We supply about 400 independent opticians and want a round, full-rim metal eyeglass frame for adults, with thin black rims and a bright bridge and temples.
It arrives with plain display lenses; the optician replaces these with prescription lenses and fits the frame to the wearer.

1. Volume is 50,000 frames a year. The aim is a factory cost of 8 euros, display lenses included.
2. The size marking is 52-18-135, to suit our lens stock and size range. Lens width and distance between lenses hold within 0.5 mm, temple length along the bend within 2 mm. Lens height is at least 40 mm, for progressive lenses.
3. Mass with display lenses is at most 27 g.
4. Opticians edge lenses with the usual 110-degree V bevel. They must be able to change a lens with a hand screwdriver, without heat or glue. Replacement screws must come from their usual stock: slotted M1.0, M1.2 and M1.4.
5. Lenses stay tight from -10 to 50 °C.
6. The optician can set the nose support with pliers. In wear it settles to the slope of the nose by itself, by at least 8 degrees either way in two directions.
7. A pull of 1 N on the end of one temple, outward or upward, leaves no set. People take glasses off with one hand.
8. Spreading one temple end outward by 10 mm takes 0.2 to 1 N, so that the frame holds without pinching.
9. The temples fold one over the other behind the front, and stay where they are put instead of swinging under their own weight.
10. The frame withstands sweat and rain and meets ISO 12870, including its limits on nickel release.

## Design

**What a newton at the ear does to the front**

The size marking fixes the lens width, the distance between the lenses and the temple length. The hard part is the lever. With a 135 mm temple bent down behind the ear, the end lies about 128 mm behind the hinge and 139 mm behind the front. One newton there puts about 140 Nmm into the joint at the side of the rim, and the rim is meant to look thin. So I size the load path from the ear forwards and expect the rim wire to be the limit.

Material comes first. Nickel silver solders and bends well, but it is a poor start for a nickel limit on sweaty skin. Titanium is light and safe on skin, but its price and its joining work against 8 euros. I take stainless steel: half-hard 301 for rims and temples, 304 for end pieces and pad arms, and 420 for the bridge.

**A rim that opens for the lens**

A closed metal ring cannot take a bevelled lens without force or heat, so each rim is split once and drawn shut by a screw. The split sits at the temple side, behind the end piece. The wire is 2 mm deep and 1 mm wide from the front, which suits a stock rim lock. A 2.5 by 1.5 mm wire would be much stronger, but it adds about 1.75 mm² of section over two loops of 154 mm: 1.75 × 308 × 0.0079 = 4.3 g. That takes the frame from 24 to over 28 g, past the limit.

The groove is a 110-degree V, 0.5 mm deep, which leaves 0.5 mm of metal behind it. The display lens is injection-moulded acrylic, 0.05 mm larger all round than the groove. Acrylic shrinks more than steel: 54 millionths per degree × 30 degrees × 25 mm = 0.04 mm at -10 °C, so a little grip remains. The outline is six tangent arcs with radii from 16 to 36.5 mm. It looks round, but the lens cannot turn in it, and a CNC bender can wind it without a corner.

The lock is a bought pair whose halves meet in a V and so line up the two ends of the groove. The M1.2 screw passes the lower half and has about 1.4 mm of full thread in the upper one, above its V, which is more than five pitches. If the end piece were soldered to both halves, the rim could not open. I solder it to the threaded half only and keep it 0.3 mm clear of the other half and about 0.6 mm clear of the rim, so that solder and paint do not bridge the gap.

**Bridge and end pieces**

The bridge is an arched bar, 1.8 mm high and 2.2 mm deep, with a leg down each rim. Each leg has a seat that follows the wire, because silver solder wants a close, lapped joint. A bent wire bridge would need those curved seats cut one by one; at 50,000 a year metal injection moulding pays for its tool and gives them directly.

The end piece is a 4.6 by 1.2 mm strip, bent about 73 degrees round a 1.2 mm inside radius. At the bend, 1 N outward gives 139 / (4.6 × 1.2² / 6) = 126 MPa, against 515 MPa for quarter-hard 304 and about 205 MPa where soldering has softened it. One thickness and one bend suit a progressive die.

**Temples that do the springing**

A sprung hinge would grip the head, but it costs more and needs a housing. I let the strip do it. The temple is 1 mm thick and tapers from 4.6 to 3.4 mm. It then narrows to a core 1.5 mm high inside the plastic tip. By beam sums it gives about 12 mm per newton by itself. A 1.5 mm strip would be 3.4 times as stiff and would push the spreading into the rim wire, where I want it least. At the core's root, 1 N outward gives 63 / (1.5 × 1² / 6) = 252 MPa, well below the roughly 760 MPa of half-hard 301. Beside the soldered hinge it makes 124 / (4.6 × 1² / 6) = 162 MPa, against at least 205 MPa for softened 301.

The hinge is a stock three-barrel pair with an M1.4 screw. The temple's barrel is 0.02 mm thicker than its slit, so by beam sums the fork's cheeks pinch it with about 17 N. With friction of 0.15 on two faces at a radius of 1 mm, that is 17 × 0.15 × 2 × 1 = 5 Nmm, and the screw adds to it. The temple's own weight makes about 2.7 Nmm. The temple's square end butts against the end piece and stops the opening.

The tips are plasticised PVC. A bent core would not slide into a close bore, so each tip is moulded straight, pushed onto a straight core, and bent warm together with it. This also lets one die and one mould serve both hands.

**Nose pads**

A saddle formed in the bridge would be cheapest, but it can neither be set with pliers nor follow the nose. I use stock screw-in silicone pads on 1 mm wire arms. The pad's stem is 1.9 mm high in a 2.3 mm pocket and meets the pocket's mouth 1.1 mm from the screw, which allows 9.5 degrees of rocking. Across the screw, a 1.1 mm stem in a 1.5 mm pocket allows 10 degrees. The eye is 1.25 mm on an M1 screw, loose enough for both.

**Putting it together**

On each part, soldering and welding come before paint and plastic.

1. Solder each lock to its rim as a closed pair, then both rims to the bridge.
2. Solder on the end pieces, then the front hinge halves.
3. Weld the pad boxes to their arms, and solder the arms to the backs of the rims.
4. Polish the front, mask it, and paint the rims black.
5. Solder the temple hinge halves on, polish, push on the tips and bend them.
6. Spring in the lenses and tighten the locks. Fit the pads, then the temples, and align the frame.

**Check against the brief**

1. Cost: not costed. Prices for parts, tools and the many solder joints must be added up before release. Stainless steel, stock locks, hinges, pads and screws, and shared tools for both hands serve it.
2. Size: met on nominal sizes. At the floors of the grooves, lens width is 51.9 mm, lens height 45.6 mm and distance between lenses 18.2 mm. Temple length is 134.3 mm. That leaves 0.4 mm on lens width, 0.3 mm on the distance and 1.3 mm on temple length for errors of bending and soldering, to be measured on the first frames. The temple is on the short side of its marking, which leaves less for large heads.
3. Mass: to be checked. It is 24 g with the 1 mm wire, but point 7 asks for a thicker one.
4. Lens change and screws: met, with a standard V, one screw per lens, and M1.0, M1.2 and M1.4 throughout.
5. Tight lenses: to be tested. At -10 °C only 0.01 mm of grip remains on nominal sizes, so the rim ends are trimmed on a master lens. At 50 °C the grip grows to about 0.09 mm, and the acrylic may creep. More than 0.01 mm of creep would loosen the lens in the cold. Closing the 0.1 mm split takes up only 0.1 / (2π) = 0.016 mm all round, so the split may have to be wider.
6. Nose support: met, 9.5 and 10 degrees, on arms that bend with pliers.
7. 1 N on a temple end: missed. The rim wire beside its joints is the weak spot. I estimate an equivalent stress of 500 MPa from the twist and first yield near 1.5 N, sooner where soldering has softened the wire or the lock is slack. That is for the outward pull; the upward one is still to be worked out, for the wire and the hinge. Fully softened 301 yields at about 205 to 275 MPa, so there a set can start at 0.4 to 0.55 N. Before release the rim needs a thicker wire, with lock, bridge and end pieces to match, sized for softened metal and then tested on soldered frames. It will look less thin, and the 3 g left under the mass limit may not cover it; then other parts must get lighter. The model still has the 1 mm wire and none of these changes.
8. Spreading: to be tested. The strip alone would need about 0.8 N for 10 mm; with the twist of the rim I expect 0.3 to 0.5 N, and more with the thicker wire, though still below the strip's 0.8 N.
9. Folding: met for the layout. The first temple folds 88 degrees and the second lies on it at 84. The hinge friction is to be tested.
10. Sweat, rain and ISO 12870: to be tested, above all nickel release, and the bridge's resistance to bending and to sweat, since 420 resists rust less well than 304.

Two moulding risks remain. The tip's wide end is 3.2 mm thick beside its bore and may sink, and the long core pin has no draft. Both must be settled with the moulder before the tool is cut.

design.py (build123d, millimetres) builds the pieces and their assembly, and ends with product, the parts list, where each made piece names the folder of its shop programs. Its other words: bodies: what moves as one, the first standing still; order: each copy with the way it comes from, and how far; show: about six seconds of the product at work; yearly: how many are made in a year; spec: the ratings, loads, sizes and flows of such a product.

FILE: design.py
"""Round full-rim metal eyeglasses, size 52-18-135."""
from cmath import rect
from functools import cache
from math import cos, radians, tan

from build123d import *


# The frame is laid out with level temples, their middle at z = 0; +x is the wearer's left.
STAND_HEIGHT, STAND_TILT = 32.4, 4.9

# Rim and lens. The groove's floor is six tangent arcs on the lens's sphere; a place on it is the angle of its normal.
LENS_CENTRE, LENS_WRAP, LENS_TILT = (35.1, 0.7, -9.5), 4, 8
LENS_R, LENS_T = 130, 1.5
OUTLINE_RADII, OUTLINE_STEP = (16, 36.5, 16, 27.5, 25, 27.5), 60
OUTLINE_START, OUTLINE_ANGLE = (26.3, 5.9), 3
RIM_T, RIM_DEPTH, RIM_EDGE = 1, 2, 0.3    # eyewire, with a V groove half as deep as it is thick
RIM_CANT = 11    # against the sphere, so that the groove lies square to the lens's axis
BEVEL_ANGLE, BEVEL_LAND = 110, 0.3    # the opticians' standard V, of lens and groove
BEVEL_GRIP = 0.05    # the lens is so much larger all round; it shrinks by 0.04 at -10 C
SPLIT_ANGLE, SPLIT_GAP = 11, 0.1    # behind the end piece; the ends are trimmed on a master lens

# Rim lock: a stock pair with a seat for the wire, whose halves meet in a V. Its sizes run from its screw
LOCK_OFFSET, LOCK_V, LOCK_HOLE, LOCK_PLAY = 1.5, 120, 1.3, 0.02
LOCK_EYE_W, LOCK_EYE_H = 2, 1.3
LOCK_NUT_H, LOCK_HEEL, LOCK_NOSE, LOCK_CORNER = 2, 1.7, 1.5, 0.4
LOCK_TAPER, LOCK_RELIEF = 13, 0.3    # the nut carries the end piece so far clear of the eye, and further from the rim

# Bridge
BRIDGE_HALF, BRIDGE_TOP, BRIDGE_FOOT, BRIDGE_ARCH = 10.1, 4.2, -2.2, 0.8
BRIDGE_BAR, BRIDGE_LEG, BRIDGE_DEPTH = 1.8, 1.8, 2.2
BRIDGE_Y, BRIDGE_BOW, BRIDGE_EDGE = 1.4, 1.2, 0.5
BRIDGE_CORNERS = (1.2, 0.5)    # outside, inside
BRIDGE_DRAFT = 7    # of the seats for the rims

# End piece and temple: flush outside at the seam
STRIP_T, STRIP_H = 1, 4.6    # the temple's edges are buffed round
SEAM = (65.3, 14, 0)    # on the temple's inner face
END_EDGE, END_BEND_R, END_CUT_ANGLE = 0.3, 1.2, 17
END_T = 1.2    # thicker than the temple, on the inside
TAPER_START, TAPER_R, BLADE_L, BLADE_END_H = 36, 60, 65.5, 3.4
CORE_W, CORE_ROOT, CORE_FILLET, CORE_L = 1.5, 2, 0.45, 60    # hidden in the tip; buffed, not swaged round

# Tip: pushed straight onto the core. Both are then bent down at the knee, and curved toward the head
KNEE, KNEE_R, DROP = 30, 24, 35
CURVE_R, CURVE_TILT, CURVE_ANGLE = 140, 30, 24    # about an axis square to the drop
TIP_T, TIP_EDGE, TIP_MOUTH = 3.2, 1.1, 0.4
TIP_OUTLINE = [(-5, 1.9, 0), (KNEE, 1.7, 30), (69, 5, 2.5), (63, -5, 5),
               (45, -2.3, 40), (KNEE, -1.9, 20), (-5, -1.9, 0)]    # before bending: y, z from the core's root, corner radius
TIP_GRIP, TIP_VENT = 0.04, 0.8    # its bore is so much thinner than the core; the mould's pin is held through the vent

# Hinge: a stock pair of three barrels
HINGE_OFFSET, HINGE_DROP, BARREL_D = 1.8, 0.2, 2.6
UPPER_H, KNUCKLE_H, LOWER_H = 0.8, 1.2, 1.5
FORK_ROOT, FORK_END, FORK_CORNER = 4, 6.4, 0.25    # the slit's floor, and the end of the foot
HINGE_PINCH, HINGE_LEAD = 0.02, 0.1    # the leaf is thicker than the slit, and springs the upper cheek
HINGE_HOLE, HINGE_SINK = 1.45, 0.2    # the plain hole runs into the lower barrel, for the screw's shank
FOOT_T, FOOT_H, FOOT_START, FOOT_END = 1.4, 3, 1.45, 4
FOLD, FOLD_OVER = 88.2, 84    # the first temple meets the far rim; the second lies on the first

# Nose pad and box, stock screw-in sizes: they run from the pad screw, x away from the nose, z along the pad
PAD_PIVOT, PAD_SPLAY, PAD_LEAN = (11.4, 6.9, -9.2), 33, 22
PAD_ROCK, PAD_SWIVEL = 9.5, 10    # about the screw, and across it
PAD_TOP, PAD_BOTTOM, PAD_TOP_R, PAD_BOTTOM_R, PAD_SIDE_R = 6.2, -8.3, 3.3, 2.5, 30
PAD_BACK, PAD_T, PAD_CROWN_R, PAD_EDGE = 1.5, 2.3, 40, 0.7
PLATE_W, PLATE_H, PLATE_T, PLATE_COVER, PLATE_CORNER = 3.2, 3.8, 0.5, 0.6, 0.4
STEM_T, STEM_H, STEM_HOLE = 1.1, 1.9, 1.25    # a loose eye, so that the pad also swivels
BOX_H, BOX_MOUTH, BOX_BACK, BOX_CORNER = 3.2, 1.1, 1.65, 1.1
POCKET_W, POCKET_H, BOX_EYE_WALL, BOX_NUT_WALL, BOX_HOLE = 1.5, 2.3, 0.5, 1, 1.05
ARM_D, ARM_R, ARM_SEAT_ANGLE, ARM_FOOT = 1, 1.1, 186, 4.4
ARM_NECK, ARM_STEM = [(10, 5.1, -5.6), (13.2, 5.4, -3)], 5.2    # corners of the goose neck

# Opticians' stock screws: thread, pitch, length, length of thread, head diameter, head height; each ends flush
HINGE_SCREW = (1.4, 0.3, 3.5, 1.5, 2, 0.45)    # M1.4 x 0.3
LOCK_SCREW = (1.2, 0.25, 3.4, 2.5, 1.8, 0.45)    # M1.2 x 0.25
PAD_SCREW = (1, 0.25, 3, 1.6, 1.6, 0.45)    # M1 x 0.25
SCREW_SLOT = 0.3

STAND = Pos(0, 0, STAND_HEIGHT) * Rot(-STAND_TILT, 0, 0)
LENS = Pos(LENS_CENTRE) * Rot(LENS_TILT, 0, 0) * Rot(0, 0, LENS_WRAP)
SIDE = Pos(SEAM)
HINGE = SIDE * Pos(-HINGE_OFFSET, 0, -HINGE_DROP)
ROOT = Pos(STRIP_T / 2, BLADE_L + CORE_ROOT, (STRIP_H - BLADE_END_H) / 2)
CURVE = ROOT * Rot(-CURVE_TILT, 0, 0)
TIP = CURVE * Rot(0, 0, CURVE_ANGLE / 2) * Rot(CURVE_TILT, 0, 0)    # x is square to the middle of the curve
PAD = Pos(PAD_PIVOT) * Rot(0, 0, -PAD_SPLAY) * Rot(0, -PAD_LEAN, 0)
STANDING = (Align.CENTER, Align.CENTER, Align.MIN)
SPHERE_CENTRE = Vector(0, LENS_R, 0)
JOINTS = [OUTLINE_ANGLE + OUTLINE_STEP * k for k in range(len(OUTLINE_RADII) + 1)]


def on_sphere(p):
    """The point p = x + iz of the flat outline, laid on the lens's sphere; arcs stay arcs."""
    k = 1 / (1 + abs(p) ** 2 / (2 * LENS_R) ** 2)
    return Vector(k * p.real, 2 * LENS_R * (1 - k), k * p.imag)


def on_rim(angle):
    """A place on the floor of the groove, in the middle of the wire: x outward, y rearward, z along the wire."""
    angle = OUTLINE_ANGLE + (angle - OUTLINE_ANGLE) % 360
    ways = [rect(1, radians(min(joint, angle))) for joint in JOINTS]
    p = complex(*OUTLINE_START) + sum(r * (b - a) for r, a, b in zip(OUTLINE_RADII, ways, ways[1:]))
    out = on_sphere(p + ways[-1] / 1000) - on_sphere(p - ways[-1] / 1000)
    return Plane(on_sphere(p), out, out.cross(SPHERE_CENTRE - on_sphere(p))).location * Rot(0, 0, -RIM_CANT)


def rim_arcs(opened=True):
    """The start and the arc of each length of the outline."""
    half_gap = SPLIT_GAP / 2 / (OUTLINE_RADII[0] * radians(1))
    ends = [SPLIT_ANGLE + half_gap, *JOINTS[1:], SPLIT_ANGLE + 360 - half_gap] if opened else JOINTS
    return [(on_rim(a), Edge.make_three_point_arc(*(on_rim(t).position for t in (a, (a + b) / 2, b))))
            for a, b in zip(ends, ends[1:])]


def round_the_rim(section, opened=False):
    """The section swept round the outline, closed or opened at the split."""
    starts, arcs = zip(*rim_arcs(opened))
    with BuildPart() as ring:
        sweep(starts[0] * section.face(), Wire(arcs))
    return ring.part


def other_hand(piece):
    return piece.mirror(Plane.YZ)


def other_side(place):
    """The place on the right for a piece that is symmetric about its own XZ plane."""
    p = Plane(place)
    return Plane(*(Vector(-v.X, v.Y, v.Z) for v in (p.origin, p.x_dir, p.z_dir))).location


def curved_wall(outward, start=-CURVE_ANGLE / 2):
    """A face of the curve in which core and tip lie, so far outside its middle."""
    arc = Edge.make_circle(CURVE_R + outward, Plane((-CURVE_R, 0, -30)), start, 1.5 * CURVE_ANGLE)
    return CURVE * Face.extrude(arc, (0, 0, 60))


def end_bend():
    """The end piece's inner corner, with z along its bend, and the angle through which it is bent."""
    seat = Plane(SIDE.inverse() * LOCK * Rot(0, 0, LOCK_TAPER) * Pos(0, -LOCK_EYE_W / 2 - LOCK_RELIEF, 0))
    inner = Vector(STRIP_T - END_T, 0, 0)
    corner = inner + Vector(0, (seat.origin - inner).dot(seat.y_dir) / seat.y_dir.Y, 0)
    return Plane(corner, (1, 0, 0), Vector(1, 0, 0).cross(seat.y_dir)), 180 - seat.y_dir.get_angle(Vector(1, 0, 0))


def arm_path():
    """From the foot on the back of the rim, over the goose neck, down to the box."""
    foot = LENS * on_rim(ARM_SEAT_ANGLE) * Pos(0, (RIM_DEPTH + ARM_D) / 2, 0)
    points = [*((foot * Pos(0, 0, s * ARM_FOOT / 2)).position for s in (1, -1)), *map(Vector, ARM_NECK),
              *((PAD * Pos(0, 0, z)).position for z in (ARM_STEM, BOX_H / 2))]
    with BuildLine() as path:
        FilletPolyline([p - Vector(PAD_PIVOT) for p in points], radius=ARM_R)
    return path.wire()


def vee(apex, y):
    """A point on a flank of the standard V."""
    return apex - abs(y) / tan(radians(BEVEL_ANGLE / 2)), y


@cache
def make_left_rim():
    with BuildSketch() as wire:
        RectangleRounded(RIM_T, RIM_DEPTH, RIM_EDGE)
        Polygon(*(vee(0, y) for y in (0, RIM_DEPTH, -RIM_DEPTH)), align=None, mode=Mode.SUBTRACT)
    return round_the_rim(wire.sketch, opened=True)


@cache
def make_left_lens():
    """A demo lens of even thickness; both flanks of its bevel lie in the groove, and its blunt ridge clears the floor."""
    with BuildSketch() as wheel:
        Polygon(*(vee(BEVEL_GRIP, y) for y in (LENS_T, BEVEL_LAND / 2, -BEVEL_LAND / 2, -LENS_T)), (1, -LENS_T), (1, LENS_T), align=None)
    with BuildPart() as lens:
        with Locations(SPHERE_CENTRE):
            Sphere(LENS_R + LENS_T / 2)
            Sphere(LENS_R - LENS_T / 2, mode=Mode.SUBTRACT)
        Box(80, 20, 80, mode=Mode.INTERSECT)
        add(round_the_rim(wheel.sketch), mode=Mode.SUBTRACT)
    return lens.solids().sort_by_distance((0, 0, 0))[0]


def lock_half(outline, face, end, hole):
    """From its V face to its end. The V is level with the split where it meets the wire."""
    with BuildSketch() as wire:
        with Locations((-LOCK_OFFSET - RIM_T / 2, 0)):
            RectangleRounded(2 * RIM_T, RIM_DEPTH + 2 * LOCK_PLAY, RIM_EDGE)
    seat = revolve(wire.sketch, Axis((-LOCK_OFFSET - OUTLINE_RADII[0], 0, 0), (0, 1, 0)))
    foot = LOCK_OFFSET - RIM_T / 2
    with BuildPart() as half:
        with BuildSketch(Plane.XZ):
            Polygon((-3, face), (-foot, face), (0, face + foot / tan(radians(LOCK_V / 2))), (foot, face), (3, face), (3, end), (-3, end), align=None)
        extrude(amount=RIM_DEPTH, both=True)
        extrude(outline, 2 * LOCK_NUT_H, both=True, mode=Mode.INTERSECT)
        add(seat, mode=Mode.SUBTRACT)
        Hole(hole / 2)
    return half.part


def make_lock_nut():
    """It straddles the wire, and the end piece is brazed on its flank."""
    flank = lambda x: (LOCK_EYE_W / 2 + LOCK_RELIEF) / cos(radians(LOCK_TAPER)) - x * tan(radians(LOCK_TAPER))
    with BuildSketch() as outline:
        Polygon(*((x, s * flank(x)) for x, s in ((-LOCK_HEEL, -1), (LOCK_NOSE, -1), (LOCK_NOSE, 1), (-LOCK_HEEL, 1))), align=None)
        fillet(outline.vertices().group_by(Axis.X)[-1], LOCK_CORNER)
    return lock_half(outline.sketch, SPLIT_GAP / 2, SPLIT_GAP / 2 + LOCK_NUT_H, LOCK_SCREW[0])


def make_lock_eye():
    with BuildSketch() as outline:
        Circle(LOCK_EYE_W / 2)
        Rectangle(LOCK_OFFSET - RIM_EDGE, LOCK_EYE_W, align=(Align.MAX, Align.CENTER))
    return lock_half(outline.sketch, -SPLIT_GAP / 2, -SPLIT_GAP / 2 - LOCK_EYE_H, LOCK_HOLE)


@cache
def make_bridge():
    inner, under = BRIDGE_HALF - BRIDGE_LEG, BRIDGE_TOP - BRIDGE_BAR
    with BuildSketch() as wire:
        with Locations((-RIM_T / 2, 0)):
            Trapezoid(2 * RIM_T + 2 * RIM_DEPTH * tan(radians(BRIDGE_DRAFT)), RIM_DEPTH, 90 - BRIDGE_DRAFT)
        fillet(wire.vertices(), RIM_EDGE)
    seat = LENS * round_the_rim(wire.sketch)
    with BuildPart() as bridge:
        with BuildSketch(Plane.XZ) as front:
            with BuildLine():
                for x, z in ((BRIDGE_HALF, BRIDGE_TOP), (inner, under)):
                    ThreePointArc((-x, z), (0, z + BRIDGE_ARCH), (x, z))
                for s in (1, -1):
                    Line((s * BRIDGE_HALF, BRIDGE_TOP), (s * BRIDGE_HALF, BRIDGE_FOOT + BRIDGE_LEG / 2))
                    Line((s * inner, under), (s * inner, BRIDGE_FOOT + BRIDGE_LEG / 2))
                    CenterArc((s * (inner + BRIDGE_LEG / 2), BRIDGE_FOOT + BRIDGE_LEG / 2), BRIDGE_LEG / 2, 180, 180)
            make_face()
            for z, r in zip((BRIDGE_TOP, under), BRIDGE_CORNERS):
                fillet(front.vertices().filter_by_position(Axis.Y, z - 0.01, z + 0.01), r)
        extrude(amount=5, both=True)
        add(bridge_bow(-BRIDGE_DEPTH / 2, BRIDGE_DEPTH / 2), mode=Mode.INTERSECT)
        fillet([e for f in bridge.faces() if abs(f.normal_at().Y) > 0.5 for e in f.edges()], BRIDGE_EDGE)
        add([seat, other_hand(seat)], mode=Mode.SUBTRACT)
    return bridge.part


def bridge_bow(front, back):
    """The bowed wall in which the bridge lies, between two distances from its middle."""
    r = (BRIDGE_HALF ** 2 + BRIDGE_BOW ** 2) / (2 * BRIDGE_BOW)
    with BuildPart() as bow:
        with BuildSketch():
            with Locations((0, BRIDGE_Y - BRIDGE_BOW + r)):
                Circle(r - front)
                Circle(r - back, mode=Mode.SUBTRACT)
        extrude(amount=30, both=True)
    return bow.part


@cache
def make_left_end_piece():
    """It laps the front of the rim and hides the lock. Bending it sets how far the temple opens."""
    corner, angle = end_bend()
    with BuildPart() as end:
        with BuildSketch(corner):
            with BuildLine():
                FilletPolyline((0, 15), (0, 0), Vector(0, -10).rotate(Axis.Z, -angle), radius=END_BEND_R)
                offset(amount=END_T, side=Side.LEFT)
            make_face()
        extrude(amount=STRIP_H, both=True)
        Box(40, 40, STRIP_H, align=(Align.CENTER, Align.MAX, Align.CENTER), mode=Mode.INTERSECT)
        lens_edge = Plane(SIDE.inverse() * LENS * on_rim(END_CUT_ANGLE) * Pos(0, -RIM_DEPTH / 2, 0) * Rot(0, 0, LOCK_TAPER) * Rot(0, 90, 0))
        split(bisect_by=lens_edge)
        outside = end.faces().sort_by(Axis.X)[-1]
        fillet(outside.edges().filter_by(Axis.Y), END_EDGE)    # runs on round the bend
    return end.part


def rounded_outline(corners):
    """A face from (x, y, corner radius)."""
    with BuildSketch() as outline:
        Polygon(*(c[:2] for c in corners), align=None)
        for x, y, r in corners:
            if r:
                fillet(outline.vertices().sort_by_distance((x, y))[0], r)
    return outline.sketch


def dropped(y, z, drop=DROP):
    """Where a point of the straight tip lies once it is bent down at the knee."""
    p = KNEE + complex(y - KNEE, z) * rect(1, -radians(drop * ((y > KNEE) + (y >= KNEE)) / 2))
    return p.real, p.imag


def temple_outline(drop):
    """Blade and core, seen from the side."""
    top = STRIP_H / 2
    with BuildSketch() as side:
        with BuildLine():
            path = [Vector(dropped(y, 0, drop)) + (ROOT.position.Y, ROOT.position.Z) for y in (-2 * CORE_ROOT, KNEE, CORE_L)]
            FilletPolyline(path, radius=KNEE_R) if drop else Polyline(path)
            offset(amount=CORE_W / 2)
        make_face()
        add(rounded_outline([(0, -top, 0), (TAPER_START, -top, TAPER_R), (BLADE_L, top - BLADE_END_H, 0),
                             (BLADE_L, top, 0), (0, top, 0)]))
        fillet(side.vertices().filter_by_position(Axis.X, BLADE_L - 0.1, BLADE_L + 0.1), CORE_FILLET)
    return side.sketch


@cache
def make_left_temple(t=STRIP_T):
    """A flat blade whose square end is the opening stop, and a core for the tip."""
    side = Plane.YZ.offset(STRIP_T / 2) * temple_outline(DROP)
    shadow = extrude(side, 30, both=True)
    with BuildPart() as temple:
        extrude(side, t / 2, both=True)
        split(bisect_by=Plane(CURVE * Rot(90, 0, 0)))
        thicken(curved_wall(t / 2, start=0) & shadow, t)
    return temple.part


def tip_body(drop, wall, mouth):
    """The tip's outline cut from a wall, flat or curved, with its edges rounded."""
    with BuildPart() as body:
        with BuildSketch(Plane.YZ):
            add(rounded_outline([(*dropped(y, z, drop), r) for y, z, r in TIP_OUTLINE]))
        extrude(amount=10, both=True)
        add(wall, mode=Mode.INTERSECT)
        sides = body.faces().sort_by(SortBy.AREA)[-2:]
        fillet(sides.edges().filter_by(lambda e: e.center().Y > 0), TIP_EDGE)
        split(bisect_by=Plane(mouth * Pos(0, -CORE_ROOT, 0) * Rot(-90, 0, 0)))
        fillet(body.faces().sort_by(Axis.Y)[0].edges(), TIP_MOUTH)
    return body.part


def paddle():
    """The tip's own place: y runs along the core in its wide end, and counts from the core's root as if it were straight."""
    wall = curved_wall(0)
    a, b = (wall.find_intersection_points(Axis((ROOT * Pos(0, *dropped(y, 0))).position, (1, 0, 0)))[0][0] for y in (KNEE + 10, CORE_L))
    across = wall.normal_at((a + b) / 2)
    return Plane(b, across, across.cross(b - a)).location * Pos(0, -CORE_L, 0)


@cache
def make_left_tip():
    body = tip_body(DROP, thicken(TIP.inverse() * curved_wall(TIP_T / 2), TIP_T), TIP.inverse() * ROOT)
    core = paddle().inverse() * make_left_temple(STRIP_T - TIP_GRIP)
    with BuildPart() as tip:
        add(paddle().inverse() * TIP * body)
        add(core, mode=Mode.SUBTRACT)
        with Locations(Plane.ZX.offset(CORE_L)):
            Cylinder(TIP_VENT / 2, KNEE, align=STANDING, mode=Mode.SUBTRACT)
    return tip.part


def make_hinge_leaf():
    """The temple's half: a block of full height, of which only the barrel is cut down to the slit. The screw runs along y."""
    with BuildPart() as leaf:
        Cylinder(BARREL_D / 2, KNUCKLE_H + HINGE_PINCH, rotation=(90, 0, 0))
        chamfer(leaf.edges().filter_by(GeomType.CIRCLE), HINGE_LEAD)
        with BuildSketch(Plane.XZ):
            Polygon((-BARREL_D / 2, 0), (-BARREL_D / 2, -FOOT_START), (HINGE_OFFSET, -FOOT_START), (BARREL_D / 2, 0), align=None)
        extrude(amount=(KNUCKLE_H + HINGE_PINCH) / 2, both=True)
        with BuildSketch(Plane.XZ):
            Polygon((-BARREL_D / 2, -FOOT_START), (HINGE_OFFSET - FOOT_T, -FOOT_END), (HINGE_OFFSET, -FOOT_END), (HINGE_OFFSET, -FOOT_START), align=None)
        extrude(amount=FOOT_H / 2, both=True)
        with Locations(Plane.XZ):
            Hole(HINGE_HOLE / 2)
    return leaf.part


def make_hinge_fork():
    """The front's half. Only its foot touches the end piece, so its cheeks are free to spring, and the screw draws them tighter."""
    with BuildPart() as fork:
        with BuildSketch(Plane.XY.offset(-KNUCKLE_H / 2 - LOWER_H)):
            Circle(BARREL_D / 2)
            Rectangle(FORK_END, BARREL_D, align=(Align.MIN, Align.CENTER))
            with Locations(((FORK_ROOT + FORK_END) / 2, 0)):
                RectangleRounded(FORK_END - FORK_ROOT, 2 * (HINGE_OFFSET + STRIP_T - END_T), FORK_CORNER)
        extrude(amount=LOWER_H + KNUCKLE_H + UPPER_H)
        with BuildSketch(Plane.XZ):
            RectangleRounded(2 * FORK_ROOT, KNUCKLE_H, FORK_CORNER)
        extrude(amount=BARREL_D, both=True, mode=Mode.SUBTRACT)
        Hole(HINGE_SCREW[0] / 2)
        with Locations((0, 0, -KNUCKLE_H / 2 - HINGE_SINK)):
            Cylinder(HINGE_HOLE / 2, HINGE_SCREW[2], align=STANDING, mode=Mode.SUBTRACT)
    return fork.part


@cache
def make_left_pad_arm():
    path = arm_path()
    with BuildPart() as arm:
        with BuildSketch(Plane(path @ 0, z_dir=path % 0)):
            Circle(ARM_D / 2)
        sweep(path=path)
    return arm.part


def make_pad_box():
    """Open toward -x; the screw runs along z and tightens on the top wall, so the stem stays free."""
    with BuildPart() as box:
        with BuildSketch(Plane.XY.offset(-POCKET_W / 2 - BOX_NUT_WALL)) as side:
            with Locations((-BOX_MOUTH, 0)):
                Rectangle(BOX_MOUTH + BOX_BACK, BOX_H, align=(Align.MIN, Align.CENTER))
            fillet(side.vertices().group_by(Axis.X)[-1], BOX_CORNER)
        extrude(amount=BOX_NUT_WALL + POCKET_W + BOX_EYE_WALL)
        with BuildSketch():
            Circle(POCKET_H / 2)
            Rectangle(BOX_MOUTH + POCKET_H, POCKET_H, align=(Align.MAX, Align.CENTER))
        extrude(amount=POCKET_W / 2, both=True, mode=Mode.SUBTRACT)
        Hole(PAD_SCREW[0] / 2)
        Cylinder(BOX_HOLE / 2, BOX_H, align=STANDING, mode=Mode.SUBTRACT)
    return box.part

def make_pad_insert():
    """A plate inside the pad, and a stem that rocks on the screw until it meets the box."""
    with BuildPart() as insert:
        with BuildSketch(Plane.XZ):
            Circle(STEM_H / 2)
            Rectangle(PAD_BACK + PLATE_COVER, STEM_H, align=(Align.MAX, Align.CENTER))
            Circle(STEM_HOLE / 2, mode=Mode.SUBTRACT)
        extrude(amount=STEM_T / 2, both=True)
        with BuildSketch(Plane.YZ.offset(-PAD_BACK - PLATE_COVER)):
            RectangleRounded(PLATE_W, PLATE_H, PLATE_CORNER)
        extrude(amount=-PLATE_T)
    return insert.part

def pad_body():
    top, bottom = PAD_TOP - PAD_TOP_R, PAD_BOTTOM + PAD_BOTTOM_R
    with BuildPart() as body:
        with BuildSketch(Plane.YZ.offset(-PAD_BACK)) as egg:
            # each side arc is tangent to both end circles
            a, b, d = PAD_SIDE_R - PAD_TOP_R, PAD_SIDE_R - PAD_BOTTOM_R, top - bottom
            below = (a * a - b * b + d * d) / (2 * d)
            centre = Vector(-(a * a - below * below) ** 0.5, top - below)
            p, q = (centre + (Vector(0, z) - centre).normalized() * PAD_SIDE_R for z in (top, bottom))
            with BuildLine():
                RadiusArc(p, q, PAD_SIDE_R)
                mirror(about=Plane.YZ)
                ThreePointArc(p, (0, PAD_TOP), (-p.X, p.Y))
                ThreePointArc(q, (0, PAD_BOTTOM), (-q.X, q.Y))
            make_face()
        extrude(amount=2 * PAD_T, dir=(-1, 0, 0))
        with Locations((PAD_CROWN_R - PAD_BACK - PAD_T, 0, (PAD_TOP + PAD_BOTTOM) / 2)):
            Sphere(PAD_CROWN_R, mode=Mode.INTERSECT)
        fillet(body.faces().sort_by(SortBy.AREA)[-2:].edges(), PAD_EDGE)
    return body.part


@cache
def make_nose_pad():
    with BuildPart() as pad:
        add(pad_body())
        add(make_pad_insert(), mode=Mode.SUBTRACT)
    return pad.part


def make_screw(d, pitch, length, threaded, head_d, head_h):
    with BuildPart() as screw:
        Cylinder(head_d / 2, head_h, align=STANDING)
        fillet(screw.edges().sort_by(Axis.Z)[-1], head_h / 3)
        Cylinder(d / 2, length, align=(Align.CENTER, Align.CENTER, Align.MAX))
        with Locations((0, 0, head_h)):
            Box(head_d, SCREW_SLOT, head_h, mode=Mode.SUBTRACT)
    return screw.part


def make_right_rim():
    return other_hand(make_left_rim())


def make_right_lens():
    return other_hand(make_left_lens())


def make_right_end_piece():
    return other_hand(make_left_end_piece())


def make_right_temple():
    return other_hand(make_left_temple())


def make_right_tip():
    return other_hand(make_left_tip())


def make_right_pad_arm():
    return other_hand(make_left_pad_arm())


def pair(place):
    """Where a piece that serves both sides stands on the left and on the right."""
    return [STAND * place, STAND * other_side(place)]


def right(place):
    """Where the right-hand twin of a piece stands."""
    return STAND * other_side(place) * Rot(0, 0, 180)


LOCK = LENS * on_rim(SPLIT_ANGLE) * Pos(LOCK_OFFSET, 0, 0)
BOX = PAD * Rot(-90, 0, 0)

if __name__ == "__main__":
    nut, eye, leaf, fork = make_lock_nut(), make_lock_eye(), make_hinge_leaf(), make_hinge_fork()
    box, insert, pad = make_pad_box(), make_pad_insert(), make_nose_pad()
    lock_screw, hinge_screw, pad_screw = (make_screw(*s) for s in (LOCK_SCREW, HINGE_SCREW, PAD_SCREW))
    assembly = Compound(children=[
        STAND * make_bridge(),  # Bridge-1
        STAND * LENS * make_left_rim(),  # Left rim-1
        right(LENS) * make_right_rim(),  # Right rim-1
        STAND * LENS * make_left_lens(),  # Left lens-1
        right(LENS) * make_right_lens(),  # Right lens-1
        *[p * nut for p in pair(LOCK)],  # Lock nut
        *[p * eye for p in pair(LOCK)],  # Lock eye
        *[p * lock_screw for p in pair(LOCK * Pos(0, 0, -SPLIT_GAP / 2 - LOCK_EYE_H) * Rot(180, 0, 0))],  # Lock screw
        STAND * SIDE * make_left_end_piece(),  # Left end piece-1
        right(SIDE) * make_right_end_piece(),  # Right end piece-1
        *[p * leaf for p in pair(HINGE * Rot(90, 0, 0))],  # Hinge leaf
        *[p * fork for p in pair(HINGE * Rot(0, 0, -90))],  # Hinge fork
        *[p * hinge_screw for p in pair(HINGE * Pos(0, 0, KNUCKLE_H / 2 + UPPER_H))],  # Hinge screw
        STAND * SIDE * make_left_temple(),  # Left temple-1
        right(SIDE) * make_right_temple(),  # Right temple-1
        STAND * SIDE * paddle() * make_left_tip(),  # Left tip-1
        right(SIDE * paddle()) * make_right_tip(),  # Right tip-1
        STAND * Pos(PAD_PIVOT) * make_left_pad_arm(),  # Left pad arm-1
        right(Pos(PAD_PIVOT)) * make_right_pad_arm(),  # Right pad arm-1
        *[p * box for p in pair(BOX)],  # Pad box
        *[p * insert for p in pair(PAD)],  # Pad insert
        *[p * pad for p in pair(PAD)],  # Nose pad
        *[p * pad_screw for p in pair(BOX * Pos(0, 0, POCKET_W / 2 + BOX_EYE_WALL))],  # Pad screw
    ])


def made(name, material, finish, **more):
    return {name: {"folder": name.lower().replace(" ", "_"), "material": material, "finish": finish, **more}}


def handed(name, *words, **more):
    return made("Left " + name, *words, **more) | made("Right " + name, *words, **more)


def thread(d, pitch, start, end, male=False):
    return [{"male": male, "d": d, "pitch": pitch, "from": [0, 0, start], "to": [0, 0, end]}]


def bought(name, sold_as, material, finish, **more):
    return {name: {"bought": sold_as, "material": material, "finish": finish, **more}}


def screw(name, d, pitch, length, threaded, *head):
    return bought(name, f"slotted spectacle screw M{d}x{length}, A2, thread lock", WROUGHT, BARE,
                  threads=thread(d, pitch, threaded - length, -length, male=True))


def way(place, *v):
    """A direction of that place, in the product's frame."""
    return list((place * Pos(*v)).position - place.position)


def side_of_product(side, other, n):
    """Bodies, joins, joints, stops and steps of the left (n = 1) or right (n = 2) side."""
    rim, lens, end, temple, tip, arm = (f"{side} {name}-1" for name in ("rim", "lens", "end piece", "temple", "tip", "pad arm"))
    nut, eye, leaf, fork, box, insert, pad, lock_screw, hinge_screw, pad_screw = (f"{name}-{n}" for name in (
        "Lock nut", "Lock eye", "Hinge leaf", "Hinge fork", "Pad box", "Pad insert", "Nose pad", "Lock screw", "Hinge screw", "Pad screw"))
    at_lens, at_lock, at_hinge, at_box, at_foot = (pair(p)[n - 1] for p in (LENS, LOCK, HINGE, BOX, LENS * on_rim(ARM_SEAT_ANGLE)))
    hand, fold, rock = 3 - 2 * n, f"{side.lower()} fold", f"{side.lower()} rock"
    swivel = [-PAD_SWIVEL, PAD_SWIVEL]
    put = lambda copy, place, *v: {"put": copy if isinstance(copy, list) else [copy], "from": way(place, *v), "travel": 10}
    return {
        "bodies": {f"{side} temple": [temple, tip, leaf], f"{side} pad": [insert, pad]},
        # Solder is a silver braze, one joint at a time; the weld is by laser. The lock is brazed on as a pair, screwed shut
        # over stop-off. The end piece touches only its nut, so that the eye and the rim's lower end stay free.
        "joins": [*([rim, piece, "solder"] for piece in ("Bridge-1", nut, eye, arm)),
                  [end, nut, "solder"], [end, fork, "solder"], [temple, leaf, "solder"], [arm, box, "weld"],
                  [temple, tip, "press"]],
        # The fold holds by the friction of the sprung fork, to which the hinge screw adds.
        # The nose sets the pad; off the face it hangs loose.
        "joints": [{"name": fold, "type": "hinge", "on": "front", "moves": f"{side} temple", "at": list(at_hinge.position),
                    "axis": way(at_hinge, 0, 0, hand), "range": [0, FOLD], "holds_by": [fork, leaf], "lifted": True},
                   {"name": rock, "type": "ball", "on": "front", "moves": f"{side} pad", "at": list(at_box.position),
                    "axis": way(at_box, 0, 0, hand), "range": {"tilt": swivel, "lean": swivel, "turn": [-PAD_ROCK, PAD_ROCK]}, "holds_by": "load"}],
        "stops": [{"joint": fold, "at": 0, "between": [temple, end]},
                  {"joint": fold, "at": FOLD, "between": [tip, f"{other} rim-1"]},
                  *({"joint": rock + ".turn", "at": s * PAD_ROCK, "between": [insert, box]} for s in (1, -1))],
        "soldering": [{"group": f"{side} rim", "steps": [{"put": [rim]}, put([nut, eye], at_lock, 1, 0, 0)]},
                      put(f"@{side} rim", at_lens, 0, -hand, 0),
                      put(end, at_lock, 0, -hand, 0), put(fork, at_hinge, -1, 0, 0),
                      {"group": f"{side} arm", "steps": [{"put": [arm]}, put(box, at_box, 0, hand, 0)]},
                      put(f"@{side} arm", at_foot, 0, hand, 0)],
        # The front is polished and painted before fitting. Each tip is pushed on, and then bent warm with its core.
        "fitting": [{"put": [lens], "path": [way(at_lock, -RIM_T * 0.7, 0, 0), way(at_lens, 0, -10 * hand, 0)]}, put(lock_screw, at_lock, 0, 0, -1),
                    put([insert, pad], at_box, -1, 0, 0), put(pad_screw, at_box, 0, 0, 1),
                    {"group": f"{side} temple", "steps": [{"put": [temple]}, put(leaf, at_hinge, -1, 0, 0),
                                                          {"put": [tip], "along": temple}]},
                    put(f"@{side} temple", at_hinge, 0, hand, 0), put(hinge_screw, at_hinge, 0, 0, 1)]}


LEFT, RIGHT = side_of_product("Left", "Right", 1), side_of_product("Right", "Left", 2)
WROUGHT = "stainless steel 304"    # the end pieces' strip is rolled quarter hard, to a yield of 515 MPa
SPRINGY = "stainless spring steel 301"
MOULDED = "stainless steel 420"
STEEL, BARE = "polished stainless steel", "stainless steel"
RIM_LOCK = f"spectacle rim lock M{LOCK_SCREW[0]}, V-cut pair for {RIM_DEPTH} x {RIM_T} eyewire"
BARREL_HINGE = f"three-barrel spectacle hinge M{HINGE_SCREW[0]}, hard-drawn profile, greased"
STOCK_PAD = f"screw-in silicone nose pad {PAD_TOP - PAD_BOTTOM} mm with metal core"

product = {
    "name": "Round metal eyeglasses",
    "yearly": 50000,
    "pieces": {
        **made("Bridge", MOULDED, STEEL),
        **handed("rim", SPRINGY, "black paint", flexible=True),    # it springs open to take the lens
        **handed("lens", "acrylic", "clear"),
        **bought("Lock nut", RIM_LOCK, WROUGHT, "black paint", threads=thread(*LOCK_SCREW[:2], SPLIT_GAP / 2 + LOCK_NUT_H, SPLIT_GAP / 2)),
        **bought("Lock eye", RIM_LOCK, WROUGHT, "black paint"),
        **handed("end piece", WROUGHT, STEEL),
        **bought("Hinge leaf", BARREL_HINGE + ", temple half", WROUGHT, STEEL),
        **bought("Hinge fork", BARREL_HINGE + ", front half", WROUGHT, STEEL,
                 threads=thread(*HINGE_SCREW[:2], -KNUCKLE_H / 2 - HINGE_SINK, -KNUCKLE_H / 2 - LOWER_H)),
        **handed("temple", SPRINGY, STEEL, set=True),
        **handed("tip", "PVC", "black plastic", set=True),    # a plasticised grade
        **handed("pad arm", WROUGHT, STEEL),
        **bought("Pad box", "weld-on pad box for screw-in nose pads, tapped M1", WROUGHT, STEEL,
                 threads=thread(*PAD_SCREW[:2], -POCKET_W / 2, -POCKET_W / 2 - BOX_NUT_WALL)),
        **bought("Pad insert", STOCK_PAD, WROUGHT, BARE),
        **bought("Nose pad", STOCK_PAD, "silicone", "clear"),
        **screw("Lock screw", *LOCK_SCREW),
        **screw("Hinge screw", *HINGE_SCREW),
        **screw("Pad screw", *PAD_SCREW),
    },
    "bodies": {"front": ["Bridge-1"], **LEFT["bodies"], **RIGHT["bodies"]},
    **{key: LEFT[key] + RIGHT[key] for key in ("joins", "joints", "stops")},
    "order": [{"put": ["Bridge-1"]}, *LEFT["soldering"], *RIGHT["soldering"], *LEFT["fitting"], *RIGHT["fitting"]],
    "show": [{"move": {"left fold": FOLD}, "seconds": 1.3}, {"move": {"right fold": FOLD_OVER}, "seconds": 1.2},
             {"move": {"right fold": 0}, "seconds": 1.2}, {"move": {"left fold": 0}, "seconds": 1.3},
             {"move": {"left rock.turn": PAD_ROCK, "right rock.turn": PAD_ROCK}, "seconds": 0.5},
             {"move": {"left rock.turn": 0, "right rock.turn": 0}, "seconds": 0.5}],
    "spec": {"size": [135, 142, 47], "grams": 24, "use": "held, outdoor", "celsius": [-10, 50], "drop_mm": 1500,
             "loads": [{"joint": "left fold", "newtons": 1}, {"joint": "right fold", "newtons": 1},    # a tip pulled outward
                       {"on": "Left tip-1", "newtons": 1, "way": [0, 0, 1]},    # lifted off one ear
                       {"on": "Bridge-1", "newtons": 5, "way": [0, 0, -1]}]},
}
